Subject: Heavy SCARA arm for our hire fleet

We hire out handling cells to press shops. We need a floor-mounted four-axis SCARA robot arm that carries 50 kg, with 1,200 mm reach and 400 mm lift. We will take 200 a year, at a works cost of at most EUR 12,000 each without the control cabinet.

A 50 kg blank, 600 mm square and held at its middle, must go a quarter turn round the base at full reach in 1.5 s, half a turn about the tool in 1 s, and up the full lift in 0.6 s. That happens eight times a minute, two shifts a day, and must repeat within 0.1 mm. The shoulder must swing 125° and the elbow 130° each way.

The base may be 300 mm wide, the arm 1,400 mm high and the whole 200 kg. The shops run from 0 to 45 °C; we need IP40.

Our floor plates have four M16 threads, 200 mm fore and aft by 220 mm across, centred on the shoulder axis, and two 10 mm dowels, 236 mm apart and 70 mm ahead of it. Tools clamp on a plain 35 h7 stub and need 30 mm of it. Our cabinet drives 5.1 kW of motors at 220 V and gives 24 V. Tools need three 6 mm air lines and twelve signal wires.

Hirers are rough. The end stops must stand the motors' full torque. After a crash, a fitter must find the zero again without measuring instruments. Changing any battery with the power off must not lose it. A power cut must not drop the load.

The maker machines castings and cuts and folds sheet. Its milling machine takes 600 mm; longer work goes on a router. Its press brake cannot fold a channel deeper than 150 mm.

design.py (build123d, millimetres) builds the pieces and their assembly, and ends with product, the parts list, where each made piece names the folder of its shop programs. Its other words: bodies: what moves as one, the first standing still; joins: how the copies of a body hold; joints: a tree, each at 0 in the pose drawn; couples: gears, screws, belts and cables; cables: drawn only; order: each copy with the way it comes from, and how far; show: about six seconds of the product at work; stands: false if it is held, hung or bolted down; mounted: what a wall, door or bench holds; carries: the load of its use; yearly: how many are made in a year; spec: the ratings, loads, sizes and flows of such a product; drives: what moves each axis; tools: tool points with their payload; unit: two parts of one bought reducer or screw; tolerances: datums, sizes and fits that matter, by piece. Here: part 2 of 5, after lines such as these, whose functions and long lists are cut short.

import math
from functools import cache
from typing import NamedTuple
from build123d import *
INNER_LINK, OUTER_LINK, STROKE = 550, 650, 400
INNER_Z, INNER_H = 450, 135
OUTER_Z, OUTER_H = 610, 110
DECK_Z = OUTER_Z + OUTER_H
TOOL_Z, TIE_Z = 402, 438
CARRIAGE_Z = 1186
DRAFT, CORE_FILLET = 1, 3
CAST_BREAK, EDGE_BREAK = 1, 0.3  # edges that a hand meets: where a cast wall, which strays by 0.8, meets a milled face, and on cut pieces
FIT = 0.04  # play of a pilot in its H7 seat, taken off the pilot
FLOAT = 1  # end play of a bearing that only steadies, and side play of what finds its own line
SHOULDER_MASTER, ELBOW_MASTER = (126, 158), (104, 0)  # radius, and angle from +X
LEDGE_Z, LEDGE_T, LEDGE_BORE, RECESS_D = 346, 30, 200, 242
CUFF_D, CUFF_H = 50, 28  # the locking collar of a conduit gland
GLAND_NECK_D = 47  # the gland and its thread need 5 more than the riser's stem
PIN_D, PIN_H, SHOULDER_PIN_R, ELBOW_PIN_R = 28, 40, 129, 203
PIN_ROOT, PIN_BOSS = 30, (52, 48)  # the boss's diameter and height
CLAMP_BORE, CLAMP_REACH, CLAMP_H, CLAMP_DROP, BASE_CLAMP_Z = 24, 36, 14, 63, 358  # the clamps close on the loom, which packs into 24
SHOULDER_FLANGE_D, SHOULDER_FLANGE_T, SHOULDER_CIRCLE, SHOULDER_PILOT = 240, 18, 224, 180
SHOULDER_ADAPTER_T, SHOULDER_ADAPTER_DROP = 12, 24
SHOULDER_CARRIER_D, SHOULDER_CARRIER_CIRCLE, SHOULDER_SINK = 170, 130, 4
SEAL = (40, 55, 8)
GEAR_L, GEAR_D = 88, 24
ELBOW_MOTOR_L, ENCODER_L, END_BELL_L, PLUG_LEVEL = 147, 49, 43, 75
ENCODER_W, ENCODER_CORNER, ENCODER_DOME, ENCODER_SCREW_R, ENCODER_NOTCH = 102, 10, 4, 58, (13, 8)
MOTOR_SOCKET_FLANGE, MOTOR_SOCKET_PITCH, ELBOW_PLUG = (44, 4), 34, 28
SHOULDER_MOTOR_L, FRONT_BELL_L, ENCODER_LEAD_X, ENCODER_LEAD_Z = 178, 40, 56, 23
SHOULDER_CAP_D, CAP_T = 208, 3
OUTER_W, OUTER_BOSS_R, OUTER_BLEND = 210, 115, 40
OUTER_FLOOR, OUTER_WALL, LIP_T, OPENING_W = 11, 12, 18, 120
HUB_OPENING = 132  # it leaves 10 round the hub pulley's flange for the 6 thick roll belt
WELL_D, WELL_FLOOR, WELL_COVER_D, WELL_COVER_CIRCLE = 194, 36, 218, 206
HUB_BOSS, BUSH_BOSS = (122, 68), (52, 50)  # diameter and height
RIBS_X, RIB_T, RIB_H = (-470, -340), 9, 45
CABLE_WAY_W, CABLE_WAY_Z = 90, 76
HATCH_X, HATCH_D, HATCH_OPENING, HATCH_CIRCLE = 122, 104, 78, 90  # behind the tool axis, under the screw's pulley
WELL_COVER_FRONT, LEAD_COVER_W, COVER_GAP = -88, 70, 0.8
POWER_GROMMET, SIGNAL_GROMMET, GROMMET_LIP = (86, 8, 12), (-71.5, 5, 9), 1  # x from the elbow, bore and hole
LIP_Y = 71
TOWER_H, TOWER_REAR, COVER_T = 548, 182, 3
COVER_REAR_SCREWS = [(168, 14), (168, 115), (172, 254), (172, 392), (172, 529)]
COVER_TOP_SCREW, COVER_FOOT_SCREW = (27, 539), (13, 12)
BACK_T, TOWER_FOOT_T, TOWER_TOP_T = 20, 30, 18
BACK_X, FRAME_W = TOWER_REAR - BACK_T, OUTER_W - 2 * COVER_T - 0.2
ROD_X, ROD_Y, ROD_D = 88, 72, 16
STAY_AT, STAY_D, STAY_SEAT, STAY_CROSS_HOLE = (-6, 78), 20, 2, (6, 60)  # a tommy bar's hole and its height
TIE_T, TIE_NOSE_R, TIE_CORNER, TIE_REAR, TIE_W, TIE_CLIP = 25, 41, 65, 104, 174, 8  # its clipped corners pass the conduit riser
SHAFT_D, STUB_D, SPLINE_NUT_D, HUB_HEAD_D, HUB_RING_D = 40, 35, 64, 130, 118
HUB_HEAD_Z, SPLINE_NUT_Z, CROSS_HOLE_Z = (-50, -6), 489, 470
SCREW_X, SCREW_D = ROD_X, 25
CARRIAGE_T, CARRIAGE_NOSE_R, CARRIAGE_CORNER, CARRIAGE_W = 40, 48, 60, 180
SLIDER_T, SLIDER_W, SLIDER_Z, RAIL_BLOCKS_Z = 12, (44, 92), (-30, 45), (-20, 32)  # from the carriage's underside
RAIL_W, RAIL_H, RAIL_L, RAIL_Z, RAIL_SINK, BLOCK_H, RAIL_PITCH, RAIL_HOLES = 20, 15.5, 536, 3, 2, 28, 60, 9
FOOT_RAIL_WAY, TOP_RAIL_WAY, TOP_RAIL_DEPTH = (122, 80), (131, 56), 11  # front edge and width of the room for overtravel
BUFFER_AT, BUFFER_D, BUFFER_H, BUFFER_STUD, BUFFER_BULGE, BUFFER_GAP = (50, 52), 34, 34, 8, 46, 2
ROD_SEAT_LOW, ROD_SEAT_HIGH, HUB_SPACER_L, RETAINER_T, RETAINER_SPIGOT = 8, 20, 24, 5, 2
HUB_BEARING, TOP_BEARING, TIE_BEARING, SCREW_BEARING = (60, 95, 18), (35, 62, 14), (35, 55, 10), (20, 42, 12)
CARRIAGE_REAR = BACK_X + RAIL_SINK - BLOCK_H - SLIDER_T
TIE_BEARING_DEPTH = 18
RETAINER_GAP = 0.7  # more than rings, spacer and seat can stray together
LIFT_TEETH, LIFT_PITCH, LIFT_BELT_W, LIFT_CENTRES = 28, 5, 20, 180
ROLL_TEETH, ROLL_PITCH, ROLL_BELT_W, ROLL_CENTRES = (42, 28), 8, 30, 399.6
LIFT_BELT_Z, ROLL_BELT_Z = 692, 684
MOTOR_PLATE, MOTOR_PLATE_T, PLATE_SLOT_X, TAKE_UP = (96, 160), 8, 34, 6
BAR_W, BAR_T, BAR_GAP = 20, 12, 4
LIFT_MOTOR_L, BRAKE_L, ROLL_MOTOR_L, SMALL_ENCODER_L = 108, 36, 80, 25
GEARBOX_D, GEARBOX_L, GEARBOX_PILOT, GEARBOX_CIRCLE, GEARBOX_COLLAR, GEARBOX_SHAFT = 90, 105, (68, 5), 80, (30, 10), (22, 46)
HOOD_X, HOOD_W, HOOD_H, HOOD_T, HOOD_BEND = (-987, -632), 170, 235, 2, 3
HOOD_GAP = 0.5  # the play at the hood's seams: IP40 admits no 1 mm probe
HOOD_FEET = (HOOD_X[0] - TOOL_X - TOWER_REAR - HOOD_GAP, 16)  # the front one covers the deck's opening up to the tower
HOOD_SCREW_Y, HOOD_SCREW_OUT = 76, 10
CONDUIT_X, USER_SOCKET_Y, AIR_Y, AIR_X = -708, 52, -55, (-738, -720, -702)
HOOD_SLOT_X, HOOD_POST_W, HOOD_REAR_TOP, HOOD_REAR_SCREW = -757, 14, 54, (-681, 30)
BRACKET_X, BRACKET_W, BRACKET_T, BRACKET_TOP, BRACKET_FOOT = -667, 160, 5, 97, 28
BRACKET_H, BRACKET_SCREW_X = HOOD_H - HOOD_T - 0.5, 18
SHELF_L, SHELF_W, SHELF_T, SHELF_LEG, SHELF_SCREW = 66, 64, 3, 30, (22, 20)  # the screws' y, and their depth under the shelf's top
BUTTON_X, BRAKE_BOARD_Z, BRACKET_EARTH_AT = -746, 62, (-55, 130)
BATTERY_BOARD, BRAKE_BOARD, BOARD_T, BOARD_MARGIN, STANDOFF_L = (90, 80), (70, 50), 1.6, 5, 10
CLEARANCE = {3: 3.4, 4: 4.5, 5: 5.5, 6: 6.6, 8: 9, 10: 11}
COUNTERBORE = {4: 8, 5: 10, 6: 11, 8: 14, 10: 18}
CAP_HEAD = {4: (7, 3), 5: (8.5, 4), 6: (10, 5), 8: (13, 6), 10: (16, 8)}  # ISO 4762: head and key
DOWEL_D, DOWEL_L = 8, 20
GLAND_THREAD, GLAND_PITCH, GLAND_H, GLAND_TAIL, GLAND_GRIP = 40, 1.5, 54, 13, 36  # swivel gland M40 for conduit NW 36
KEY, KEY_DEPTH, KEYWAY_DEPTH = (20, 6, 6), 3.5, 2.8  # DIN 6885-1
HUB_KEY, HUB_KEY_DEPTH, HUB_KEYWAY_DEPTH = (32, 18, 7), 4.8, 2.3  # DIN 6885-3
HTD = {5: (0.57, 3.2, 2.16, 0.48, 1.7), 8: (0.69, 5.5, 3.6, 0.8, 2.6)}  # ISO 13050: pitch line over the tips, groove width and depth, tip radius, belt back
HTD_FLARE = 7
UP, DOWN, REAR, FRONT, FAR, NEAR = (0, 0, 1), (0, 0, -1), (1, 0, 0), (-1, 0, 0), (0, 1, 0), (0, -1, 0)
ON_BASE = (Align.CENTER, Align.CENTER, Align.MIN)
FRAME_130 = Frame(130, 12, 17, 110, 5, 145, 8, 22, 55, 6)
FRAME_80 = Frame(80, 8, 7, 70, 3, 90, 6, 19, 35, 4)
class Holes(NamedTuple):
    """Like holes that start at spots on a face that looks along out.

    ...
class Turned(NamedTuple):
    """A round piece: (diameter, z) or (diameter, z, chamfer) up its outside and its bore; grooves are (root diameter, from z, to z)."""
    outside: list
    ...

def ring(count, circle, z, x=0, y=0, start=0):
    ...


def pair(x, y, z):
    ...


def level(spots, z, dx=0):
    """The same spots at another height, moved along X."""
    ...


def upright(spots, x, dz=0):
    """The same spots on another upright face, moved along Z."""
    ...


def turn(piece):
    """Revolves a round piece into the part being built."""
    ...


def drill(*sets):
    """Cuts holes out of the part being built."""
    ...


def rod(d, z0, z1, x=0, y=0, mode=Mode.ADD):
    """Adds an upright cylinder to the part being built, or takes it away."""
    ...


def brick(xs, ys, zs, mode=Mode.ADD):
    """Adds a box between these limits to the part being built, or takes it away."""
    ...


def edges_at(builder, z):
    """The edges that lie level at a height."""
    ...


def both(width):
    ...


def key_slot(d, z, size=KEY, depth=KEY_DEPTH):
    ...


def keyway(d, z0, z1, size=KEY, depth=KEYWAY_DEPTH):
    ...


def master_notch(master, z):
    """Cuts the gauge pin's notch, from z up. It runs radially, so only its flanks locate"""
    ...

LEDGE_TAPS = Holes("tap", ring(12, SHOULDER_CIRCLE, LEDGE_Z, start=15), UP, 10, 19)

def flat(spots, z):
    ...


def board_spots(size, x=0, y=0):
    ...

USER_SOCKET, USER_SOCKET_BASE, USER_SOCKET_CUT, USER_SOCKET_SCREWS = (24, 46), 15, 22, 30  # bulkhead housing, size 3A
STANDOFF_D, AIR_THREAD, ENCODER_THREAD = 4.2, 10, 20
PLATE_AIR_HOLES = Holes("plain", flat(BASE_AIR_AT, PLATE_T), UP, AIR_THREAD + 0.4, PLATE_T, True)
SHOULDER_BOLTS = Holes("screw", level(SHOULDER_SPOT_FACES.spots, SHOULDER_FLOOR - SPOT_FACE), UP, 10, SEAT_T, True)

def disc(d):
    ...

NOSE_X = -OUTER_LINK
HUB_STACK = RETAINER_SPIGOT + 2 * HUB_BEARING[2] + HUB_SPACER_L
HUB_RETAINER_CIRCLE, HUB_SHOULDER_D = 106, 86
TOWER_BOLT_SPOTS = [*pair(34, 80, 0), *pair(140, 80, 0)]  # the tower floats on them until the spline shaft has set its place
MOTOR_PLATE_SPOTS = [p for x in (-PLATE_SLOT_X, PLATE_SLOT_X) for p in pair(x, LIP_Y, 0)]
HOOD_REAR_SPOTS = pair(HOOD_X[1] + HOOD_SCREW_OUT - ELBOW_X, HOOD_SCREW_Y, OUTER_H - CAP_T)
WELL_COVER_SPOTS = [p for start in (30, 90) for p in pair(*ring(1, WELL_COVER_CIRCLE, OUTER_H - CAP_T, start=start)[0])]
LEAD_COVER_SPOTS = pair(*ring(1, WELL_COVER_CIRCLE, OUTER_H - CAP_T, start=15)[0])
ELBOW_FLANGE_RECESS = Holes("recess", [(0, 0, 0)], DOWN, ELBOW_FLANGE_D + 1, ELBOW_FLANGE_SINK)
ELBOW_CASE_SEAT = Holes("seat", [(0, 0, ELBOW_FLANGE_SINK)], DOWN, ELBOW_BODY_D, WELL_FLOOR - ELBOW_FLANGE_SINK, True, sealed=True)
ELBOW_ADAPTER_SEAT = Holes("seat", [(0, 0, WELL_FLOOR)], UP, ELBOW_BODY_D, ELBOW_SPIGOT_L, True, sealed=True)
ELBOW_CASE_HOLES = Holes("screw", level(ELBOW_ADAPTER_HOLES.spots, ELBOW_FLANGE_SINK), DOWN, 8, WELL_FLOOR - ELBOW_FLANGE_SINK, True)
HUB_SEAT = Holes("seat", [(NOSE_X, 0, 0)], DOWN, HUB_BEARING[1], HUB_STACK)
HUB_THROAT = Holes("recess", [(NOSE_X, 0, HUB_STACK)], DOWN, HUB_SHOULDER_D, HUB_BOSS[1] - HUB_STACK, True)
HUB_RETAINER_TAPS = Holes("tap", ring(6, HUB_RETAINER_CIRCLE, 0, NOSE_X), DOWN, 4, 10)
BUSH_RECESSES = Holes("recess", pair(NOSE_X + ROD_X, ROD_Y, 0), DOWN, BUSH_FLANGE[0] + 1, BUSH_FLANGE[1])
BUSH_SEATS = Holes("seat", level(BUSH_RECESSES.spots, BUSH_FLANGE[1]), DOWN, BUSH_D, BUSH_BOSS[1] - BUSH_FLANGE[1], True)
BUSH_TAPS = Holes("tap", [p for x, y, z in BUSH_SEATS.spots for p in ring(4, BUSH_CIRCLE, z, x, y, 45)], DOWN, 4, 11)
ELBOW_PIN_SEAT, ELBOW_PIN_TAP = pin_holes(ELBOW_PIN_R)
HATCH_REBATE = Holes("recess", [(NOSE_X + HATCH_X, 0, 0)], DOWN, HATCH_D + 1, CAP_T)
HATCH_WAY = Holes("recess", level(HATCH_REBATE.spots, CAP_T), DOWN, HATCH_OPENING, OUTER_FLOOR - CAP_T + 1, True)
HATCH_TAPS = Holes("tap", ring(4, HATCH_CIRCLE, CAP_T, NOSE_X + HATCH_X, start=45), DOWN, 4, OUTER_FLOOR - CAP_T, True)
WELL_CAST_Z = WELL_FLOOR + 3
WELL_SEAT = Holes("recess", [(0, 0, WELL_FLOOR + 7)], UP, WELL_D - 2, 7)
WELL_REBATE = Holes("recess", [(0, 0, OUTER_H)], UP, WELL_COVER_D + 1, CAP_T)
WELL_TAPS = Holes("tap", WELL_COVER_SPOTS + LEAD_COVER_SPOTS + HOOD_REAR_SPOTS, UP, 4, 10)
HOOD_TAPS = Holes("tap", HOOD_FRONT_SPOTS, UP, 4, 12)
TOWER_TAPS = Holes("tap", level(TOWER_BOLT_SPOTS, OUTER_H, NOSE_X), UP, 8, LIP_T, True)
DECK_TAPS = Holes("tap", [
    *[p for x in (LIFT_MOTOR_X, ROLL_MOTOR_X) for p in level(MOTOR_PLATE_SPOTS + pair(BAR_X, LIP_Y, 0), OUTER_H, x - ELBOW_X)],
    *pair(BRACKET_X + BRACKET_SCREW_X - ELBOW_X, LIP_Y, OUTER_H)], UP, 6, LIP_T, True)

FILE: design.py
@cache
def outer_arm_body():
    """It parts at the deck, and has its draft from there down."""
    with BuildPart() as body:
        with BuildSketch(Plane.XY.offset(OUTER_H)) as plan:
            Circle(OUTER_BOSS_R)
            with Locations((NOSE_X / 2, 0)):
                SlotCenterToCenter(OUTER_LINK, OUTER_W)
            fillet([v for v in plan.vertices() if v.X > -OUTER_BOSS_R and abs(v.Y) > 1], OUTER_BLEND)
        extrude(amount=OUTER_H, dir=DOWN, taper=DRAFT)
    return body.part


def deck_opening(z):
    # The long opening for hub and belts, wider round the hub pulley and with a notch for each guide rod
    with BuildSketch(Plane.XY.offset(z)) as sketch:
        with Locations((NOSE_X, 0)):
            Circle(HUB_OPENING / 2)
            Rectangle(ROD_X, HUB_OPENING, align=(Align.MIN, Align.CENTER))
            Rectangle(OUTER_LINK - OUTER_BOSS_R - 5, OPENING_W, align=(Align.MIN, Align.CENTER))
        with Locations((NOSE_X + ROD_X, 0)):
            SlotCenterToCenter(2 * ROD_Y, ROD_D + 12, rotation=90)
    return sketch.sketch


@cache
def outer_arm_room(past=1):
    # The cored tray with its bosses and ribs, the elbow motor's well and the cable way between them
    with BuildPart() as room:
        with BuildSketch(Plane.XY.offset(OUTER_FLOOR)) as plan:
            with Locations((NOSE_X / 2, 0)):
                SlotCenterToCenter(OUTER_LINK, OUTER_W - 2 * OUTER_WALL - 2)
            Circle(WELL_D / 2 + OUTER_WALL + 2, mode=Mode.SUBTRACT)
            fillet([v for v in plan.vertices() if v.X > -OUTER_BOSS_R and abs(v.Y) > 1], 8)
        extrude(amount=OUTER_H - LIP_T - OUTER_FLOOR)
        rod(HUB_BOSS[0], 0, HUB_BOSS[1], NOSE_X, mode=Mode.SUBTRACT)
        for y in (-ROD_Y, ROD_Y):
            rod(BUSH_BOSS[0], 0, BUSH_BOSS[1], NOSE_X + ROD_X, y, Mode.SUBTRACT)
        rod(PIN_BOSS[0], 0, PIN_BOSS[1], -ELBOW_PIN_R, mode=Mode.SUBTRACT)
        for x in RIBS_X:
            brick((x - RIB_T / 2, x + RIB_T / 2), both(OUTER_W), (0, RIB_H), Mode.SUBTRACT)
        fillet(room.edges(), CORE_FILLET)
        extrude(deck_opening(OUTER_H - LIP_T), LIP_T + past)
        rod(WELL_D, WELL_CAST_Z, OUTER_H + past)
        fillet(edges_at(room, WELL_CAST_Z), CORE_FILLET)
        brick((-OUTER_BOSS_R - 10, 0), both(CABLE_WAY_W), (CABLE_WAY_Z, OUTER_H + past))
    return room.part


def make_outer_arm():
    with BuildPart() as part:
        add(outer_arm_body())
        chamfer(edges_at(part, 0) + edges_at(part, OUTER_H), CAST_BREAK)
        add(outer_arm_room(), mode=Mode.SUBTRACT)
        drill(WELL_SEAT, WELL_REBATE, ELBOW_FLANGE_RECESS, ELBOW_CASE_SEAT, ELBOW_ADAPTER_SEAT, ELBOW_CASE_HOLES)
        drill(ELBOW_PIN_SEAT, ELBOW_PIN_TAP, HATCH_REBATE, HATCH_WAY, HATCH_TAPS)
        drill(HUB_SEAT, HUB_THROAT, HUB_RETAINER_TAPS, BUSH_RECESSES, BUSH_SEATS, BUSH_TAPS)
        drill(WELL_TAPS, HOOD_TAPS, TOWER_TAPS, DECK_TAPS)
        master_notch(ELBOW_MASTER, 0)
    return part.part


HATCH_HOLES = Holes("countersunk", level(HATCH_TAPS.spots, 0, -NOSE_X - HATCH_X), DOWN, 4, CAP_T, True)


def make_belt_hatch():
    # The lift belt is fitted and both belts are looked at through it
    with BuildPart() as part:
        extrude(disc(HATCH_D), CAP_T)
        drill(HATCH_HOLES)
    return part.part


WELL_COVER_HOLES = Holes("countersunk", level(WELL_COVER_SPOTS, CAP_T), UP, 4, CAP_T, True)
LEAD_COVER_HOLES = Holes("countersunk", level(LEAD_COVER_SPOTS, CAP_T), UP, 4, CAP_T, True)


def motor_section(frame, z, corner, grow=0):
    """A motor's square with cut corners, and a channel down each for the flange screws."""
    with BuildSketch(Plane.XY.offset(z)) as sketch:
        Rectangle(frame.size + 2 * grow, frame.size + 2 * grow)
        chamfer(sketch.vertices(), corner + (2 - math.sqrt(2)) * grow)
        with PolarLocations(frame.circle / 2 + 10, 4, 45):
            SlotCenterToCenter(20, CAP_HEAD[frame.screw][0] + 1 - 2 * grow, mode=Mode.SUBTRACT)
    return sketch.sketch


def keyhole(grommet):
    """A grommet's hole, open toward the motor so that the lead goes in with its plug on."""
    x, bore, hole = grommet
    with BuildSketch() as sketch:
        with Locations((x, 0)):
            Circle(hole / 2)
        with Locations((x / 2, 0)):
            Rectangle(abs(x), bore + 0.5)
    return sketch.sketch


def lead_slot(grow=0, z=0):
    """The power grommet's slot, open toward the motor."""
    x, _, width = POWER_GROMMET
    with BuildSketch(Plane.XY.offset(z)) as sketch:
        with Locations((x, 0)):
            Circle(width / 2 + grow)
            Rectangle(x - FRAME_130.size / 2 - COVER_GAP, width + 2 * grow, align=(Align.MAX, Align.CENTER))
    return sketch.sketch


def well_cover_blank():
    # A C that follows the motor's section and lifts off past its plug
    with BuildSketch() as sketch:
        Circle(WELL_COVER_D / 2)
        with Locations((WELL_COVER_FRONT, 0)):
            Rectangle(WELL_COVER_D, WELL_COVER_D, align=(Align.MIN, Align.CENTER), mode=Mode.INTERSECT)
        Rectangle(WELL_COVER_D, LEAD_COVER_W, align=(Align.MIN, Align.CENTER), mode=Mode.SUBTRACT)
        add([motor_section(FRAME_130, 0, FRAME_130.corner, COVER_GAP), keyhole(SIGNAL_GROMMET)], mode=Mode.SUBTRACT)
        with Locations(*[p[:2] for p in HOOD_REAR_SPOTS]):
            Circle(CLEARANCE[4] / 2, mode=Mode.SUBTRACT)
    return sketch.sketch


def lead_cover_blank():
    # It slides in under the fitted plug and closes the well cover's gap; its screws lie beside the plug
    with BuildSketch() as sketch:
        Circle(WELL_COVER_D / 2)
        with Locations((FRAME_130.size / 2 + COVER_GAP, 0)):
            Rectangle(WELL_COVER_D, LEAD_COVER_W - 2 * COVER_GAP, align=(Align.MIN, Align.CENTER), mode=Mode.INTERSECT)
        add(lead_slot(), mode=Mode.SUBTRACT)
    return sketch.sketch


def make_lead_cover():
    with BuildPart() as part:
        extrude(lead_cover_blank(), CAP_T)
        drill(LEAD_COVER_HOLES)
    return part.part


def make_well_cover():
    with BuildPart() as part:
        extrude(well_cover_blank(), CAP_T)
        drill(WELL_COVER_HOLES)
    return part.part


# ================================================================ Spline hub: origin at the outer arm's underside
SPLINE_FLANGE, SPLINE_CIRCLE, SPLINE_NUT_L = (100, 14), 82, 100  # ball spline 40
HUB_BORE, HUB_NECK_D, HUB_SEAT_TOP, HUB_TOP, HUB_KEY_Z = 42, 70, 103, 120, 85
HUB_PULLEY_SEAT = HUB_BEARING[0] - 0.1
HUB_THREAD = (55, 2)  # M55 x 2 for a KMK11 lock nut
HUB_FLANGE_Z = HUB_HEAD_Z[0] + SPLINE_FLANGE[1] + 1
HUB = Turned(
    [(HUB_HEAD_D, HUB_HEAD_Z[0], 0.5), (HUB_HEAD_D, HUB_HEAD_Z[1], 0.5), (HUB_NECK_D, HUB_HEAD_Z[1]), (HUB_NECK_D, RETAINER_SPIGOT, 0.3),
     (HUB_BEARING[0], RETAINER_SPIGOT), (HUB_BEARING[0], HUB_STACK - 1), (HUB_PULLEY_SEAT, HUB_STACK), (HUB_PULLEY_SEAT, HUB_SEAT_TOP, 0.5),
     (HUB_THREAD[0], HUB_SEAT_TOP), (HUB_THREAD[0], HUB_TOP, 1.5)],
    [(SPLINE_FLANGE[0] + 1, HUB_HEAD_Z[0], 0.5), (SPLINE_FLANGE[0] + 1, HUB_FLANGE_Z), (SPLINE_NUT_D, HUB_FLANGE_Z, 0.5),
     (SPLINE_NUT_D, HUB_FLANGE_Z + 16), (HUB_BORE, HUB_FLANGE_Z + 16, 1), (HUB_BORE, HUB_TOP, 0.5)],
    ((HUB_THREAD[0] - 3, HUB_SEAT_TOP, HUB_SEAT_TOP + 4),))
HUB_TAPS = Holes("tap", ring(4, SPLINE_CIRCLE, HUB_FLANGE_Z, start=45), DOWN, 8, 17)


def make_spline_hub():
    with BuildPart() as part:
        turn(HUB)
        drill(HUB_TAPS)
        key_slot(HUB_BEARING[0], HUB_KEY_Z, HUB_KEY, HUB_KEY_DEPTH)
    return part.part


def spacer_section(bore, outside, stock=0):
    low, high, edge = -stock, HUB_SPACER_L + stock, 0.3 + stock
    return Turned([(outside, low, edge), (outside, high, edge)], [(bore, low, edge), (bore, high, edge)])


# The two spacers are ground side by side to one length, so the matched bearings keep their own preload
INNER_SPACER, OUTER_SPACER = (HUB_BEARING[0] + 0.2, 68), (HUB_SHOULDER_D + 1, HUB_BEARING[1] - 0.2)


def make_inner_spacer():
    with BuildPart() as part:
        turn(spacer_section(*INNER_SPACER))
    return part.part


def make_outer_spacer():
    with BuildPart() as part:
        turn(spacer_section(*OUTER_SPACER))
    return part.part


def retainer_section(bore, bearing, outside, lip=0):
    """z = 0 is the housing's face. The spigot clamps the bearing's outer ring, and the flange stays clear. A lip closes round the shaft as a gap seal."""
    spigot = bearing[1] - 0.1
    return Turned([(spigot, -RETAINER_SPIGOT, 0.3), (spigot, RETAINER_GAP), (outside, RETAINER_GAP), (outside, RETAINER_T, 0.3)],
                  [(bore, -RETAINER_SPIGOT, 0.3), *([(bore, RETAINER_GAP), (lip, RETAINER_GAP, 0.3)] if lip else []), (lip or bore, RETAINER_T, 0.3)])


def retainer_holes(count, circle, start=0):
    return Holes("countersunk", ring(count, circle, RETAINER_T, start=start), UP, 4, RETAINER_T - RETAINER_GAP, True)


HUB_RETAINER, HUB_RETAINER_HOLES = retainer_section(HUB_SHOULDER_D, HUB_BEARING, HUB_RING_D, HUB_NECK_D + 1), retainer_holes(6, HUB_RETAINER_CIRCLE)
SCREW_RETAINER, SCREW_RETAINER_HOLES = retainer_section(36, SCREW_BEARING, 66), retainer_holes(4, 54, 45)
SHAFT_RETAINER, SHAFT_RETAINER_HOLES = retainer_section(55, TOP_BEARING, 86), retainer_holes(4, 74, 45)


def make_hub_retainer():
    with BuildPart() as part:
        turn(HUB_RETAINER)
        drill(HUB_RETAINER_HOLES)
    return part.part


def make_screw_retainer():
    with BuildPart() as part:
        turn(SCREW_RETAINER)
        drill(SCREW_RETAINER_HOLES)
    return part.part


def make_shaft_retainer():
    with BuildPart() as part:
        turn(SHAFT_RETAINER)
        drill(SHAFT_RETAINER_HOLES)
    return part.part


# ================================================================ Bought: HTD pulleys, bored and keyed to order. Origin at the belt's lower edge
RIM_T, BELT_PLAY = 2.5, 1.5
RIM_OUT = BELT_PLAY + RIM_T


class Pulley(NamedTuple):
    """The shafts stand upright, so each pulley has two flanges."""
    teeth: int
    pitch: int
    belt_w: float
    bore: float
    hub_d: float
    top: float
    bottom: float = -RIM_OUT
    key: tuple = KEY
    keyway: float = KEYWAY_DEPTH

    @property
    def tip_d(self):
        return self.teeth * self.pitch / math.pi - 2 * HTD[self.pitch][0]


MOTOR_FACE_Z = DECK_Z + MOTOR_PLATE_T
SCREW_BEARING_Z = TOWER_FOOT_T - RETAINER_SPIGOT - 2 * SCREW_BEARING[2]
LIFT_MOTOR_PULLEY = Pulley(LIFT_TEETH, LIFT_PITCH, LIFT_BELT_W, FRAME_80.shaft, 32, MOTOR_FACE_Z - FRAME_80.collar_l - LIFT_BELT_Z)
SCREW_PULLEY = Pulley(LIFT_TEETH, LIFT_PITCH, LIFT_BELT_W, SCREW_BEARING[0], 30, DECK_Z + SCREW_BEARING_Z - LIFT_BELT_Z)
ROLL_PINION = Pulley(ROLL_TEETH[1], ROLL_PITCH, ROLL_BELT_W, GEARBOX_SHAFT[0], 36, MOTOR_FACE_Z - GEARBOX_COLLAR[1] - ROLL_BELT_Z)
HUB_PULLEY = Pulley(ROLL_TEETH[0], ROLL_PITCH, ROLL_BELT_W, HUB_BEARING[0], 76, ROLL_BELT_W + RIM_OUT, OUTER_Z + HUB_STACK - ROLL_BELT_Z,
                    HUB_KEY, HUB_KEYWAY_DEPTH)


def tooth_ring(size):
    """Grooves with a round root, flared flanks and rounded tips."""
    _, width, depth, tip_round, _ = HTD[size.pitch]
    root = size.tip_d / 2 - depth
    flank = Vector(root + width / 2, 0) + Vector(0, width / 2).rotate(Axis.Z, HTD_FLARE)
    mouth = flank + Vector(depth, 0).rotate(Axis.Z, HTD_FLARE)
    with BuildSketch() as groove:
        with BuildLine():
            ThreePointArc(flank, (root, 0), (flank.X, -flank.Y))
            Polyline((flank.X, -flank.Y), (mouth.X, -mouth.Y), mouth, flank)
        make_face()
    with BuildSketch(Plane.XY.offset(-BELT_PLAY)) as sketch:
        Circle(size.tip_d / 2)
        with PolarLocations(0, size.teeth):
            add(groove.sketch, mode=Mode.SUBTRACT)
        fillet([v for v in sketch.vertices() if math.hypot(v.X, v.Y) > size.tip_d / 2 - 0.01], tip_round)
    return sketch.sketch


def pulley(size):
    with BuildPart() as part:
        extrude(tooth_ring(size), size.belt_w + 2 * BELT_PLAY, dir=UP)
        for z in (-RIM_OUT, size.belt_w + BELT_PLAY):
            rod(round(size.tip_d + 6), z, z + RIM_T)
        rod(size.hub_d, size.bottom, size.top)
        drill(Holes("seat", [(0, 0, size.top)], UP, size.bore, size.top - size.bottom, True),
              Holes("seat", [(0, 0, size.bottom)], DOWN, size.bore, size.top - size.bottom, True))
        keyway(size.bore, size.bottom, size.top, size.key, size.keyway)
    return part.part


def make_lift_motor_pulley():
    return pulley(LIFT_MOTOR_PULLEY)


def make_screw_pulley():
    return pulley(SCREW_PULLEY)


def make_roll_motor_pulley():
    return pulley(ROLL_PINION)


def make_hub_pulley():
    return pulley(HUB_PULLEY)


# ================================================================ Motor plates and tension bars
LIFT_PLATE_SEAT = Holes("seat", [(0, 0, MOTOR_PLATE_T)], UP, FRAME_80.pilot, MOTOR_PLATE_T, True)
LIFT_PLATE_TAPS = Holes("tap", ring(4, FRAME_80.circle, MOTOR_PLATE_T, start=45), UP, 6, MOTOR_PLATE_T, True)
ROLL_PLATE_SEAT = Holes("seat", [(0, 0, MOTOR_PLATE_T)], UP, GEARBOX_PILOT[0], GEARBOX_PILOT[1] + 0.5)
ROLL_PLATE_THROAT = Holes("plain", ROLL_PLATE_SEAT.spots, UP, 56, MOTOR_PLATE_T, True)
ROLL_PLATE_HOLES = Holes("countersunk", ring(4, GEARBOX_CIRCLE, 0, start=45), DOWN, 6, MOTOR_PLATE_T, True)
DRAW_TAP = Holes("tap", [(MOTOR_PLATE[0] / 2, 0, MOTOR_PLATE_T / 2)], REAR, 4, 9)
BAR_HOLES = Holes("screw", pair(0, LIP_Y, BAR_T), UP, 6, BAR_T, True)
DRAW_HOLE = Holes("screw", [(BAR_W / 2, 0, MOTOR_PLATE_T / 2)], REAR, 4, BAR_W, True)


def motor_plate_blank():
    with BuildSketch() as sketch:
        RectangleRounded(*MOTOR_PLATE, 4)
        with Locations(*[p[:2] for p in MOTOR_PLATE_SPOTS]):
            SlotCenterToCenter(TAKE_UP, CLEARANCE[6], mode=Mode.SUBTRACT)
    return sketch.sketch


def make_lift_motor_plate():
    with BuildPart() as part:
        extrude(motor_plate_blank(), MOTOR_PLATE_T)
        drill(LIFT_PLATE_SEAT, LIFT_PLATE_TAPS, DRAW_TAP)
    return part.part


def make_roll_motor_plate():
    with BuildPart() as part:
        extrude(motor_plate_blank(), MOTOR_PLATE_T)
        drill(ROLL_PLATE_SEAT, ROLL_PLATE_THROAT, ROLL_PLATE_HOLES, DRAW_TAP)
    return part.part


def make_tension_bar():
    with BuildPart() as part:
        Box(BAR_W, MOTOR_PLATE[1], BAR_T, align=ON_BASE)
        drill(BAR_HOLES, DRAW_HOLE)
    return part.part


# ================================================================ Tower: origins on the tool axis
def side_taps(spots):
    """Tapped holes for the tower cover at (x, z), on both sides."""
    return [Holes("tap", [(x, way[1] * FRAME_W / 2, z) for x, z in spots], way, 4, 10) for way in (NEAR, FAR)]


TOP_Z = TOWER_H - TOWER_TOP_T
FOOT_FRONT = -22
FOOT_SHAFT_WAY = Holes("recess", [(0, 0, TOWER_FOOT_T)], UP, 96, TOWER_FOOT_T, True)
FOOT_SEAT = Holes("seat", [(SCREW_X, 0, TOWER_FOOT_T)], UP, SCREW_BEARING[1], TOWER_FOOT_T - SCREW_BEARING_Z)
FOOT_THROAT = Holes("recess", [(SCREW_X, 0, SCREW_BEARING_Z)], UP, 36, SCREW_BEARING_Z, True)
FOOT_RETAINER_TAPS = Holes("tap", level(SCREW_RETAINER_HOLES.spots, TOWER_FOOT_T, SCREW_X), UP, 4, 10)
FOOT_ROD_WAYS = Holes("recess", pair(ROD_X, ROD_Y, TOWER_FOOT_T), UP, ROD_D + 2, TOWER_FOOT_T, True)
FOOT_BOLTS = Holes("screw", level(TOWER_BOLT_SPOTS, TOWER_FOOT_T), UP, 8, TOWER_FOOT_T, True, 10)
FOOT_STAY_SEATS = Holes("recess", pair(*STAY_AT, TOWER_FOOT_T), UP, STAY_D + FLOAT, STAY_SEAT)
FOOT_STAY_BOLTS = Holes("screw", pair(*STAY_AT, 0), DOWN, 8, TOWER_FOOT_T - STAY_SEAT, True, 19)
FOOT_BUFFER_TAPS = Holes("tap", pair(*BUFFER_AT, TOWER_FOOT_T), UP, 6, 12)
FOOT_REAR_TAPS = Holes("tap", [p for y in (50, 67) for p in pair(BACK_X, y, TOWER_FOOT_T / 2)], REAR, 8, 17)
FOOT_REAR_DOWELS = Holes("ream", pair(BACK_X, 82, TOWER_FOOT_T / 2), REAR, DOWEL_D, 11)
FOOT_SIDE_TAPS = side_taps([COVER_FOOT_SCREW])


def tower_plan(width, rear):
    with BuildSketch() as sketch:
        Circle(width / 2)
        Rectangle(rear, width, align=(Align.MIN, Align.CENTER))
    return sketch.sketch


def tower_foot_plan():
    with BuildSketch() as sketch:
        add(tower_plan(FRAME_W, BACK_X))
        with Locations((FOOT_FRONT, 0)):
            Rectangle(FRAME_W, 2 * FRAME_W, align=(Align.MAX, Align.CENTER), mode=Mode.SUBTRACT)
    return sketch.sketch


def rail_way(front, width):
    """Room for the rail and its blocks, open to the tower's back."""
    with BuildSketch() as sketch:
        with Locations((front, 0)):
            RectangleRounded(BACK_X + 12 - front, width, 11, align=(Align.MIN, Align.CENTER))
    return sketch.sketch


def make_tower_foot():
    with BuildPart() as part:
        extrude(tower_foot_plan(), TOWER_FOOT_T)
        extrude(rail_way(*FOOT_RAIL_WAY), TOWER_FOOT_T, mode=Mode.SUBTRACT)
        drill(FOOT_SHAFT_WAY, FOOT_SEAT, FOOT_THROAT, FOOT_RETAINER_TAPS, FOOT_ROD_WAYS, FOOT_BOLTS)
        drill(FOOT_STAY_SEATS, FOOT_STAY_BOLTS, FOOT_BUFFER_TAPS, FOOT_REAR_TAPS, FOOT_REAR_DOWELS, *FOOT_SIDE_TAPS)
    return part.part


TOP_SEAT = Holes("seat", [(SCREW_X, 0, 0)], DOWN, SCREW_BEARING[1], SCREW_BEARING[2] + FLOAT)
TOP_POCKET = Holes("recess", [(-30, 0, 0)], DOWN, 120, 12)
TOP_STAY_SEATS = FOOT_STAY_SEATS._replace(spots=pair(*STAY_AT, 0), out=DOWN)
TOP_STAY_BOLTS = Holes("screw", pair(*STAY_AT, TOWER_TOP_T), UP, 8, TOWER_TOP_T - STAY_SEAT, True, 8.5)
TOP_REAR_TAPS = Holes("tap", pair(BACK_X, 75, TOWER_TOP_T / 2), REAR, 8, 17)
TOP_REAR_DOWELS = Holes("ream", pair(BACK_X, 40, TOWER_TOP_T / 2), REAR, DOWEL_D, 11)
TOP_SIDE_TAPS = side_taps([(COVER_TOP_SCREW[0], COVER_TOP_SCREW[1] - TOP_Z)])


def make_tower_top():
    with BuildPart() as part:
        extrude(tower_plan(FRAME_W, BACK_X), TOWER_TOP_T)
        extrude(rail_way(*TOP_RAIL_WAY), TOP_RAIL_DEPTH, mode=Mode.SUBTRACT)
        drill(TOP_SEAT, TOP_POCKET, TOP_STAY_SEATS, TOP_STAY_BOLTS, TOP_REAR_TAPS, TOP_REAR_DOWELS, *TOP_SIDE_TAPS)
    return part.part


STAY_L = TOP_Z - TOWER_FOOT_T + 2 * STAY_SEAT
TOWER_STAY = Turned([(STAY_D, 0, 0.5), (STAY_D, STAY_L, 0.5)], [(0, 0), (0, STAY_L)])
STAY_TAPS = [Holes("tap", [(0, 0, 0)], DOWN, 8, 20), Holes("tap", [(0, 0, STAY_L)], UP, 8, 20)]
STAY_BAR_HOLE = Holes("plain", [(-STAY_D / 2, 0, STAY_CROSS_HOLE[1])], FRONT, STAY_CROSS_HOLE[0], STAY_D, True)


def make_tower_stay():
    with BuildPart() as part:
        turn(TOWER_STAY)
        drill(*STAY_TAPS, STAY_BAR_HOLE)
    return part.part


BACK_POCKET, BACK_POCKET_Y, BACK_POCKET_DEPTH = (56, 450), 54, 13
RAIL_SPOTS = [(TOWER_REAR, 0, RAIL_Z + RAIL_L / 2 + (k - (RAIL_HOLES - 1) / 2) * RAIL_PITCH) for k in range(RAIL_HOLES)]
BACK_BOLTS = Holes("screw", upright(FOOT_REAR_TAPS.spots, TOWER_REAR), REAR, 8, BACK_T, True, 8.5)
BACK_TOP_BOLTS = Holes("screw", upright(TOP_REAR_TAPS.spots, TOWER_REAR, TOP_Z), REAR, 8, BACK_T, True, 8.5)
BACK_RAIL_BOLTS = Holes("screw", RAIL_SPOTS, REAR, 6, BACK_T, True, 6.5)
BACK_DOWELS = Holes("ream", upright(FOOT_REAR_DOWELS.spots, TOWER_REAR) + upright(TOP_REAR_DOWELS.spots, TOWER_REAR, TOP_Z), REAR, DOWEL_D, BACK_T, True)
BACK_SIDE_TAPS = side_taps(COVER_REAR_SCREWS)
BACK_EYE_TAP = Holes("tap", [(BACK_X + BACK_T / 2, 0, TOWER_H)], UP, 10, 19)  # for an eyebolt


def tower_back_plan():
    with BuildSketch(Plane.YZ.offset(BACK_X)) as sketch:
        Rectangle(FRAME_W, TOWER_H, align=(Align.CENTER, Align.MIN))
    return sketch.sketch


def back_pockets():
    with BuildSketch(Plane.YZ.offset(BACK_X)) as sketch:
        with Locations(*[(y, TOWER_H / 2 + 6) for y in (-BACK_POCKET_Y, BACK_POCKET_Y)]):
            RectangleRounded(*BACK_POCKET, 12)
    return sketch.sketch


def rail_groove():
    with BuildSketch(Plane.YZ.offset(BACK_X)) as sketch:
        with Locations((0, RAIL_Z + RAIL_L / 2)):
            RectangleRounded(RAIL_W + 0.1, RAIL_L + 14, 6.5)
    return sketch.sketch


def make_tower_back():
    with BuildPart() as part:
        extrude(tower_back_plan(), BACK_T)
        extrude(back_pockets(), BACK_POCKET_DEPTH, mode=Mode.SUBTRACT)
        extrude(rail_groove(), RAIL_SINK, mode=Mode.SUBTRACT)
        drill(BACK_BOLTS, BACK_TOP_BOLTS, BACK_RAIL_BOLTS, BACK_DOWELS, BACK_EYE_TAP, *BACK_SIDE_TAPS)
    return part.part


COVER_SPOTS = [COVER_FOOT_SCREW, COVER_TOP_SCREW, *COVER_REAR_SCREWS]
COVER_HOLES = [Holes("countersunk", [(x, way[1] * OUTER_W / 2, z) for x, z in COVER_SPOTS], way, 4, COVER_T, True) for way in (NEAR, FAR)]


def make_tower_cover():
    with BuildPart() as part:
        extrude(tower_plan(OUTER_W, TOWER_REAR), TOWER_H)
        extrude(tower_plan(OUTER_W - 2 * COVER_T, TOWER_REAR), TOWER_H, mode=Mode.SUBTRACT)
        drill(*COVER_HOLES)
    return part.part


# ================================================================ Lift frame: carriage, guide rods and tie plate
# Spline and rail set the carriage's line. The ball nut and the rods float in their seats, and are tightened where they run free
BALL_NUT, BALL_NUT_FLANGE, BALL_NUT_CIRCLE = (47, 45), (74, 49, 12), 60  # ball nut 25 x 20
BALL_NUT_SPOTS = [p for start in (60, 120) for p in pair(*ring(1, BALL_NUT_CIRCLE, 0, start=start)[0])]
TOP_BEARING_Z = CARRIAGE_T - RETAINER_SPIGOT - 2 * TOP_BEARING[2]
BLOCK_SIZE, BLOCK_SCREWS = (42, 48), 32  # short profile rail block, size 20
BUFFER_SINK = CARRIAGE_Z + CARRIAGE_T + BUFFER_H + BUFFER_GAP - DECK_Z - TOP_Z

CARRIAGE_SEAT = Holes("seat", [(0, 0, CARRIAGE_T)], UP, TOP_BEARING[1], CARRIAGE_T - TOP_BEARING_Z)
CARRIAGE_THROAT = Holes("recess", [(0, 0, TOP_BEARING_Z)], UP, 55, TOP_BEARING_Z, True)
CARRIAGE_NUT_SEAT = Holes("recess", [(SCREW_X, 0, CARRIAGE_T)], UP, BALL_NUT[0] + FLOAT, CARRIAGE_T, True)
CARRIAGE_NUT_TAPS = Holes("tap", level(BALL_NUT_SPOTS, 0, SCREW_X), DOWN, 6, 17)
CARRIAGE_RETAINER_TAPS = Holes("tap", level(SHAFT_RETAINER_HOLES.spots, CARRIAGE_T), UP, 4, 10)
CARRIAGE_ROD_SEATS = Holes("recess", pair(ROD_X, ROD_Y, 0), DOWN, ROD_D + FLOAT, ROD_SEAT_HIGH)
CARRIAGE_ROD_BOLTS = Holes("screw", pair(ROD_X, ROD_Y, CARRIAGE_T), UP, 8, CARRIAGE_T - ROD_SEAT_HIGH, True, 9)
CARRIAGE_BUFFER_SEATS = Holes("recess", pair(*BUFFER_AT, CARRIAGE_T), UP, BUFFER_BULGE, BUFFER_SINK)
CARRIAGE_BUFFER_TAPS = Holes("tap", pair(*BUFFER_AT, CARRIAGE_T - BUFFER_SINK), UP, 6, 12)
CARRIAGE_REAR_TAPS = Holes("tap", [p for z in (10, 30) for p in pair(CARRIAGE_REAR, 37, z)], REAR, 6, 15)


def frame_plan(nose, corner, rear, width, clip=0):
    """A round nose about the tool axis that flares out to the guide rods."""
    far = Vector(corner, width / 2)
    touch = Vector(nose, 0).rotate(Axis.Z, math.degrees(math.atan2(far.Y, far.X) + math.acos(nose / far.length)))
    with BuildSketch() as sketch:
        with BuildLine():
            ThreePointArc(touch, (-nose, 0), (touch.X, -touch.Y))
            Polyline((touch.X, -touch.Y), (far.X, -far.Y), (rear, -far.Y), (rear, far.Y), far, touch)
        make_face()
        if clip:
            chamfer(sketch.vertices().group_by(Axis.X)[-1], clip)
    return sketch.sketch


def carriage_plan():
    return frame_plan(CARRIAGE_NOSE_R, CARRIAGE_CORNER, CARRIAGE_REAR, CARRIAGE_W)


def tie_plan():
    return frame_plan(TIE_NOSE_R, TIE_CORNER, TIE_REAR, TIE_W, TIE_CLIP)


def make_lift_carriage():
    with BuildPart() as part:
        extrude(carriage_plan(), CARRIAGE_T, dir=UP)
        drill(CARRIAGE_SEAT, CARRIAGE_THROAT, CARRIAGE_RETAINER_TAPS, CARRIAGE_NUT_SEAT, CARRIAGE_NUT_TAPS)
        drill(CARRIAGE_ROD_SEATS, CARRIAGE_ROD_BOLTS, CARRIAGE_BUFFER_SEATS, CARRIAGE_BUFFER_TAPS, CARRIAGE_REAR_TAPS)
    return part.part


# The slider plate lies flat, its top face toward the carriage; Y is the height over the carriage's underside.
BLOCK_SPOTS = [(u, v) for u in both(BLOCK_SCREWS) for v in RAIL_BLOCKS_Z]
SLIDER_BLOCK_BOLTS = Holes("screw", flat(BLOCK_SPOTS, SLIDER_T), UP, 5, SLIDER_T, True, 5.5)
SLIDER_BOLTS = Holes("screw", [(y, z, 0) for _, y, z in CARRIAGE_REAR_TAPS.spots], DOWN, 6, SLIDER_T, True)


def slider_plan():
    side = [(SLIDER_W[0] / 2, SLIDER_Z[0]), (SLIDER_W[1] / 2, 0), (SLIDER_W[1] / 2, SLIDER_Z[1])]
    with BuildSketch() as sketch:
        Polygon(*side, *[(-x, y) for x, y in side[::-1]], align=None)
        fillet(sketch.vertices(), 5)
    return sketch.sketch


def make_slider_plate():
    with BuildPart() as part:
        extrude(slider_plan(), SLIDER_T)
        drill(SLIDER_BLOCK_BOLTS, SLIDER_BOLTS)
    return part.part


TIE_SEAT = Holes("seat", [(0, 0, 0)], DOWN, TIE_BEARING[1], TIE_BEARING_DEPTH + FLOAT)
TIE_THROAT = Holes("recess", [(0, 0, TIE_SEAT.depth)], DOWN, SHAFT_D + 1, TIE_T - TIE_SEAT.depth, True)
TIE_ROD_SEATS = Holes("recess", pair(ROD_X, ROD_Y, TIE_T), UP, ROD_D + FLOAT, ROD_SEAT_LOW)
TIE_ROD_BOLTS = Holes("screw", pair(ROD_X, ROD_Y, 0), DOWN, 8, TIE_T - ROD_SEAT_LOW, True, 8.5)


def make_tie_plate():
    with BuildPart() as part:
        extrude(tie_plan(), TIE_T, dir=UP)
        drill(TIE_SEAT, TIE_THROAT, TIE_ROD_SEATS, TIE_ROD_BOLTS)
    return part.part


ROD_Z = TIE_Z + TIE_T - ROD_SEAT_LOW
ROD_L = CARRIAGE_Z + ROD_SEAT_HIGH - ROD_Z
GUIDE_ROD = Turned([(ROD_D, 0, 1), (ROD_D, ROD_L, 1)], [(0, 0), (0, ROD_L)])  # ground shafting, g6 as sold
ROD_TAPS = [Holes("tap", [(0, 0, 0)], DOWN, 8, 20), Holes("tap", [(0, 0, ROD_L)], UP, 8, 20)]


def make_guide_rod():
    with BuildPart() as part:
        turn(GUIDE_ROD)
        drill(*ROD_TAPS)
    return part.part


# ================================================================ Motor hood and conduit bracket: origins on the deck
HOOD_L, END_W, END_H = HOOD_X[1] - HOOD_X[0], HOOD_W - 2 * HOOD_T, HOOD_H - HOOD_T
FOOT_NOTCH = (4, 16)  # from the wall, and wide: it passes the encoder's lead
# Roof and rear are open between two posts, so the hood lifts off past the conduit. The rear wall that fills the slot stays on the arm
HOOD_SLOT_W, HOOD_POST_H = END_W - 2 * HOOD_POST_W, END_H - HOOD_T
HOOD_REAR_W, HOOD_REAR_H, GLAND_NOTCH_D = HOOD_SLOT_W - 2 * HOOD_GAP, BRACKET_H + HOOD_T, CUFF_D + 2
# The rear wall's ears reach in between the hood's sides and close the space under the posts. A relief parts each from the bend
EARS_W, EAR_RELIEFS_W = END_W - 2 * HOOD_GAP, HOOD_REAR_W + 2 * HOOD_T


def arch(width, height, radius):
    """The hood's section, with round upper corners."""
    with BuildSketch(Plane.YZ) as sketch:
        Rectangle(width, height, align=(Align.CENTER, Align.MIN))
        fillet(sketch.vertices().group_by(Axis.Y)[-1], radius)
    return sketch.sketch


def hood_slot():
    with BuildSketch(Plane.XY.offset(HOOD_H)) as sketch:
        with Locations((HOOD_SLOT_X - HOOD_X[0], 0)):
            RectangleRounded(HOOD_L, HOOD_SLOT_W, 4, align=(Align.MIN, Align.CENTER))
    return sketch.sketch


def make_hood_far_half():
    # The hood is deeper than the brake can fold, so two halves are welded along the roof
    with BuildPart() as part:
        extrude(arch(HOOD_W, HOOD_H, HOOD_BEND + HOOD_T), HOOD_L)
        extrude(arch(END_W, END_H, HOOD_BEND), HOOD_L, mode=Mode.SUBTRACT)
        extrude(hood_slot(), -HOOD_T, mode=Mode.SUBTRACT)
        brick((0, HOOD_L), (-HOOD_W, 0), (0, HOOD_H), Mode.SUBTRACT)
    return part.part


def make_hood_near_half():
    with BuildPart() as part:
        mirror(make_hood_far_half(), Plane.XZ)
    return part.part


def strip(points, thickness, radius):
    """The section of a sheet bent along these middle-line corners (x, z)."""
    with BuildSketch(Plane.XZ) as sketch:
        with BuildLine() as line:
            FilletPolyline(*points, radius=radius + thickness / 2)
        trace(line.line, thickness)
    return sketch.sketch


HOOD_END_HOLES = Holes("screw", pair(HOOD_SCREW_OUT, HOOD_SCREW_Y, HOOD_T), UP, 4, HOOD_T, True)
HOOD_POST_HOLE = Holes("screw", [(HOOD_SCREW_OUT, 0, HOOD_T)], UP, 4, HOOD_T, True)
HOOD_REAR_HOLES = Holes("screw", pair(HOOD_REAR_SCREW[0] - HOOD_X[1], HOOD_REAR_SCREW[1], HOOD_REAR_H), UP, 4, HOOD_T, True)


def hood_end(width, height, foot, holes):
    """An end wall whose outer face is x = 0, with a foot bent outward."""
    middle = HOOD_T / 2
    with BuildPart() as part:
        extrude(strip([(-middle, height), (-middle, middle), (foot, middle)], HOOD_T, HOOD_BEND), width / 2, both=True)
        extrude(arch(width, height, HOOD_BEND), foot, both=True, mode=Mode.INTERSECT)
        drill(holes)
    return part.part


def make_hood_front():
    return hood_end(END_W, END_H, HOOD_FEET[0], HOOD_END_HOLES)


def make_hood_post():
    return hood_end(HOOD_POST_W, HOOD_POST_H, HOOD_FEET[1], HOOD_POST_HOLE)


def make_hood_rear():
    """A Z: its top lies on the conduit bracket, and the ears of its foot lie under the hood's posts."""
    middle, foot = HOOD_T / 2, HOOD_FEET[1]
    corners = [(-HOOD_REAR_TOP, HOOD_REAR_H - middle), (-middle, HOOD_REAR_H - middle), (-middle, middle), (foot, middle)]
    with BuildPart() as part:
        brick((-HOOD_T, foot), both(EARS_W), (0, HOOD_T))
        brick((-HOOD_T, FOOT_NOTCH[0]), both(EAR_RELIEFS_W), (0, HOOD_T), Mode.SUBTRACT)
        extrude(strip(corners, HOOD_T, HOOD_BEND), HOOD_REAR_W / 2, both=True)
        brick((FOOT_NOTCH[0], foot), both(FOOT_NOTCH[1]), (0, HOOD_T), Mode.SUBTRACT)
        rod(GLAND_NOTCH_D, BRACKET_H, HOOD_REAR_H, CONDUIT_X - HOOD_X[1], mode=Mode.SUBTRACT)
        drill(HOOD_END_HOLES, HOOD_REAR_HOLES)
    return part.part


BUTTON_THREAD = 7
BRACKET_BOLTS = Holes("screw", pair(BRACKET_SCREW_X, LIP_Y, BRACKET_T), UP, 6, BRACKET_T, True)
BRACKET_TOP_CUTS = [Holes("plain", [(x - BRACKET_X, y, BRACKET_H)], UP, d, BRACKET_T, True)
                    for x, y, d in ((CONDUIT_X, USER_SOCKET_Y, USER_SOCKET_CUT), (BUTTON_X, 0, BUTTON_THREAD + 0.4))]
SHELF_TOP = HOOD_H + CUFF_H - GLAND_H  # only the gland's collar stands over the roof
BRACKET_GLAND_HOLE = Holes("plain", [(CONDUIT_X - BRACKET_X, 0, BRACKET_H)], UP, GLAND_NECK_D + 1, BRACKET_T, True)
BRACKET_SHELF_HOLES = Holes("screw", pair(0, SHELF_SCREW[0], SHELF_TOP - SHELF_SCREW[1]), REAR, 6, BRACKET_T, True)
BRACKET_CLAMP_HOLE = Holes("screw", [(0, 0, BRACKET_H - CLAMP_DROP)], REAR, 6, BRACKET_T, True)
BRACKET_STANDOFFS = Holes("plain", [(0, y, z) for y, z in board_spots(BRAKE_BOARD, 0, BRAKE_BOARD_Z)], REAR, STANDOFF_D, BRACKET_T, True)
BRACKET_AIR_HOLES = Holes("plain", [(x - BRACKET_X, AIR_Y, BRACKET_H) for x in AIR_X], UP, PLATE_AIR_HOLES.d, BRACKET_T, True)
BRACKET_USER_TAPS = Holes("tap", [(CONDUIT_X - BRACKET_X + u, USER_SOCKET_Y, BRACKET_H) for u in both(USER_SOCKET_SCREWS)], UP, 3, BRACKET_T, True)
BRACKET_EARTH_TAP = Holes("tap", [(0, *BRACKET_EARTH_AT)], REAR, 5, BRACKET_T, True)
BRACKET_HOOD_TAPS = Holes("tap", pair(HOOD_REAR_SCREW[0] - BRACKET_X, HOOD_REAR_SCREW[1], BRACKET_H), UP, 4, BRACKET_T, True)
BRACKET_DRILLED = [BRACKET_BOLTS, BRACKET_GLAND_HOLE, BRACKET_SHELF_HOLES, BRACKET_CLAMP_HOLE, BRACKET_STANDOFFS, BRACKET_AIR_HOLES, BRACKET_USER_TAPS,
                   BRACKET_EARTH_TAP, BRACKET_HOOD_TAPS]


def make_conduit_bracket():
    # A Z under the hood that takes the conduit and the user fittings
    middle = BRACKET_T / 2
    corners = [(-BRACKET_TOP, BRACKET_H - middle), (-middle, BRACKET_H - middle), (-middle, middle), (BRACKET_FOOT, middle)]
    with BuildPart() as part:
        extrude(strip(corners, BRACKET_T, BRACKET_T), BRACKET_W / 2, both=True)
        drill(*BRACKET_TOP_CUTS, *BRACKET_DRILLED)
    return part.part


# The shelf's origin is the top of the face that lies on the bracket's wall.
SHELF_GLAND_HOLE = Holes("plain", [(CONDUIT_X - BRACKET_X + BRACKET_T, 0, 0)], UP, GLAND_THREAD + 0.5, SHELF_T, True)
SHELF_TAPS = Holes("tap", upright(BRACKET_SHELF_HOLES.spots, 0, -SHELF_TOP), REAR, 6, SHELF_T, True)


def make_gland_shelf():
    # It carries the gland sunk under the bracket's top, which steadies the gland's neck
    middle = SHELF_T / 2
    with BuildPart() as part:
        extrude(strip([(-SHELF_L, -middle), (-middle, -middle), (-middle, -SHELF_LEG)], SHELF_T, SHELF_T), SHELF_W / 2, both=True)
        drill(SHELF_GLAND_HOLE, SHELF_TAPS)
    return part.part


# ================================================================ Boards
BOARD_HOLE_D, BOARD_CORNER, CELLS_Y = 3.2, 3, (26, 5)  # a new cell goes into the free holder before the old one comes out
CELL_HOLDER_HOLES = Holes("plain", [(side * 23.25, y - side * 6, BOARD_T) for y in CELLS_Y for side in (-1, 1)], UP, 2.7, BOARD_T, True)


def board(size, *holes):
    with BuildPart() as part:
        with BuildSketch():
            RectangleRounded(*size, BOARD_CORNER)
            with Locations(*board_spots(size)):
                Circle(BOARD_HOLE_D / 2, mode=Mode.SUBTRACT)
        extrude(amount=BOARD_T)
        drill(*holes)
    return part.part


def make_battery_board():
    return board(BATTERY_BOARD, CELL_HOLDER_HOLES)


def make_brake_board():
    return board(BRAKE_BOARD)


# ================================================================ Bought: servo motors. The flange is z = 0, the shaft points down
ROTOR_GAP, SHAFT_TAP = 0.5, 19
PLUG_X, PLUG_OUTLET = (70, 110), (POWER_GROMMET[0], -25)


def flange_holes(frame):
    return Holes("screw", ring(4, frame.circle, frame.flange, start=45), UP, frame.screw, frame.flange, True)


def rotor_core(frame, length):
    return 0.55 * frame.size, frame.flange + 10, length - 20


def stator(frame, length, plug=0):
    core_d, core_from, core_to = rotor_core(frame, length)
    with BuildPart() as part:
        with BuildSketch():
            Rectangle(frame.size, frame.size)
            Circle(frame.circle / 2 + frame.screw + 1, mode=Mode.INTERSECT)
        extrude(amount=frame.flange)
        rod(frame.pilot - FIT, -frame.pilot_h, 0)
        if frame is FRAME_130:
            bell = length - END_BELL_L
            extrude(motor_section(frame, frame.flange, frame.corner), FRONT_BELL_L - frame.flange)
            extrude(motor_section(frame, FRONT_BELL_L, frame.corner + 4), bell - FRONT_BELL_L)
            with BuildSketch(Plane.XY.offset(FRONT_BELL_L)):
                with PolarLocations(frame.size / 2, 4):
                    with Locations(*[(0, y) for y in (-37, -29, 29, 37)]):
                        Rectangle(4, 3)
            extrude(amount=bell - FRONT_BELL_L, mode=Mode.SUBTRACT)
            extrude(motor_section(frame, bell, frame.corner), END_BELL_L)
            power_socket(frame.size, plug)
        else:
            extrude(motor_section(frame, frame.flange, frame.corner), length - frame.flange)
            lead_box(-1, frame.size, length - 25)
        drill(flange_holes(frame))
        rod(core_d + 2 * ROTOR_GAP, core_from - 1, core_to + 1, mode=Mode.SUBTRACT)
        rod(frame.shaft + 6.1, -frame.pilot_h, length, mode=Mode.SUBTRACT)
    return part.part


def power_socket(size, plug):
    """The socket on a large motor's flank: a square flange, four screw heads and a threaded stub."""
    flank, (square, thickness) = Plane((size / 2, 0, PLUG_LEVEL), x_dir=FAR, z_dir=REAR), MOTOR_SOCKET_FLANGE
    with BuildSketch(flank) as flange:
        RectangleRounded(square, square, 4)
    with BuildSketch(flank) as heads:
        with GridLocations(MOTOR_SOCKET_PITCH, MOTOR_SOCKET_PITCH, 2, 2):
            Circle(2.75)
    with BuildSketch(flank) as stub:
        Circle(plug / 2)
    for sketch, height in ((flange, thickness), (heads, thickness + 2), (stub, PLUG_X[0] + 10 - size / 2)):
        extrude(sketch.sketch, height)


def lead_box(side, size, z):
    """The plug on a small motor's flank; its lead leaves toward +X."""
    brick(both(28), sorted((side * (size / 2 - 1), side * (size / 2 + 13))), (z - 8, z + 8))


def shaft_tap(length, d=6):
    return Holes("tap", [(0, 0, -length)], DOWN, d, SHAFT_TAP)


def key_level(length):
    return 4 + KEY[0] / 2 - length


def rotor(frame, length):
    with BuildPart() as part:
        turn(Turned([(frame.shaft, -frame.shaft_l, 0.5), (frame.shaft, -frame.collar_l), (frame.shaft + 6, -frame.collar_l), (frame.shaft + 6, length - 1)],
                    [(0, -frame.shaft_l), (0, length - 1)]))
        rod(*rotor_core(frame, length))
        drill(shaft_tap(frame.shaft_l))
        key_slot(frame.shaft, key_level(frame.shaft_l))
    return part.part


@cache
def make_large_encoder():
    """A domed cap with cut corners, and a sunk screw in each."""
    wall, dome_r = ENCODER_L - ENCODER_DOME, ENCODER_W / 2 - 3
    with BuildPart() as part:
        with BuildSketch() as plan:
            Rectangle(ENCODER_W, ENCODER_W)
            chamfer(plan.vertices(), ENCODER_CORNER)
        extrude(amount=wall)
        with BuildSketch(Plane.XZ):
            with BuildLine():
                TangentArc((0, ENCODER_L), (dome_r, wall), tangent=(1, 0))
                Polyline((dome_r, wall), (0, wall), (0, ENCODER_L))
            make_face()
        revolve(axis=Axis.Z)
        with BuildSketch(Plane.XY.offset(wall)):
            with PolarLocations(ENCODER_SCREW_R + 10, 4, 45):
                SlotCenterToCenter(20, ENCODER_NOTCH[0])
        extrude(amount=-ENCODER_NOTCH[1], mode=Mode.SUBTRACT)
        with Locations(*ring(4, 2 * ENCODER_SCREW_R, wall - ENCODER_NOTCH[1], start=45)):
            add(screw("ISO4762", 4, 10))
        with BuildSketch(Plane.YZ):
            with Locations((0, ENCODER_LEAD_Z)):
                Circle(7)
        extrude(amount=-ENCODER_LEAD_X)
    return part.part


def make_small_encoder():
    with BuildPart() as part:
        extrude(motor_section(FRAME_80, 0, FRAME_80.corner), SMALL_ENCODER_L)
        lead_box(1, FRAME_80.size, SMALL_ENCODER_L / 2)
    return part.part


def make_lift_brake():
    with BuildPart() as part:
        extrude(motor_section(FRAME_80, 0, FRAME_80.corner), BRAKE_L)
        lead_box(-1, FRAME_80.size, BRAKE_L / 2)
    return part.part


def motor_plug(size):
    """An angled plug along X that screws onto the motor's socket."""
    with BuildPart() as part:
        with BuildSketch(Plane.YZ.offset(PLUG_X[0])):
            Circle(size / 2 + 4)
        extrude(amount=PLUG_X[1] - PLUG_X[0])
        fillet(part.faces().sort_by(Axis.X)[-1].edges(), 4)
        rod(16, PLUG_OUTLET[1], 0, PLUG_OUTLET[0])
        with BuildSketch(Plane.YZ.offset(PLUG_X[0])):
            Circle(size / 2)
        extrude(amount=10, mode=Mode.SUBTRACT)
    return part.part


# ================================================================ Bought: reducers and gearbox
RUN = 0.3
GEAR_HUB_L, GEAR_SCREW_SEAT = 55, 76


def make_input_gear():
    # It seats on the motor's collar at z = 0 and points down. Its teeth are left out
    bore = FRAME_130.shaft_l - FRAME_130.collar_l + 1
    with BuildPart() as part:
        turn(Turned([(GEAR_D, -GEAR_L, 1), (GEAR_D, -GEAR_HUB_L), (SEAL[0], -GEAR_HUB_L, 2), (SEAL[0], 0, 1.5)],
                    [(COUNTERBORE[6], -GEAR_L), (COUNTERBORE[6], -GEAR_SCREW_SEAT), (CLEARANCE[6], -GEAR_SCREW_SEAT), (CLEARANCE[6], -bore),
                     (FRAME_130.shaft, -bore), (FRAME_130.shaft, 0, 0.5)]))
        keyway(FRAME_130.shaft, -bore, 0)
    return part.part


# The shoulder reducer's origin is the underside of its flange.
SHOULDER_CASE_Z = LEDGE_Z + SHOULDER_ADAPTER_T
SHOULDER_OUTPUT = INNER_Z + SHOULDER_SINK - SHOULDER_CASE_Z
SHOULDER_CASE_HOLES = Holes("screw", level(LEDGE_TAPS.spots, SHOULDER_FLANGE_T), UP, 10, SHOULDER_FLANGE_T, True)
SHOULDER_CARRIER_TAPS = Holes("tap", level(SHOULDER_BOLTS.spots, SHOULDER_OUTPUT), UP, 10, 20)
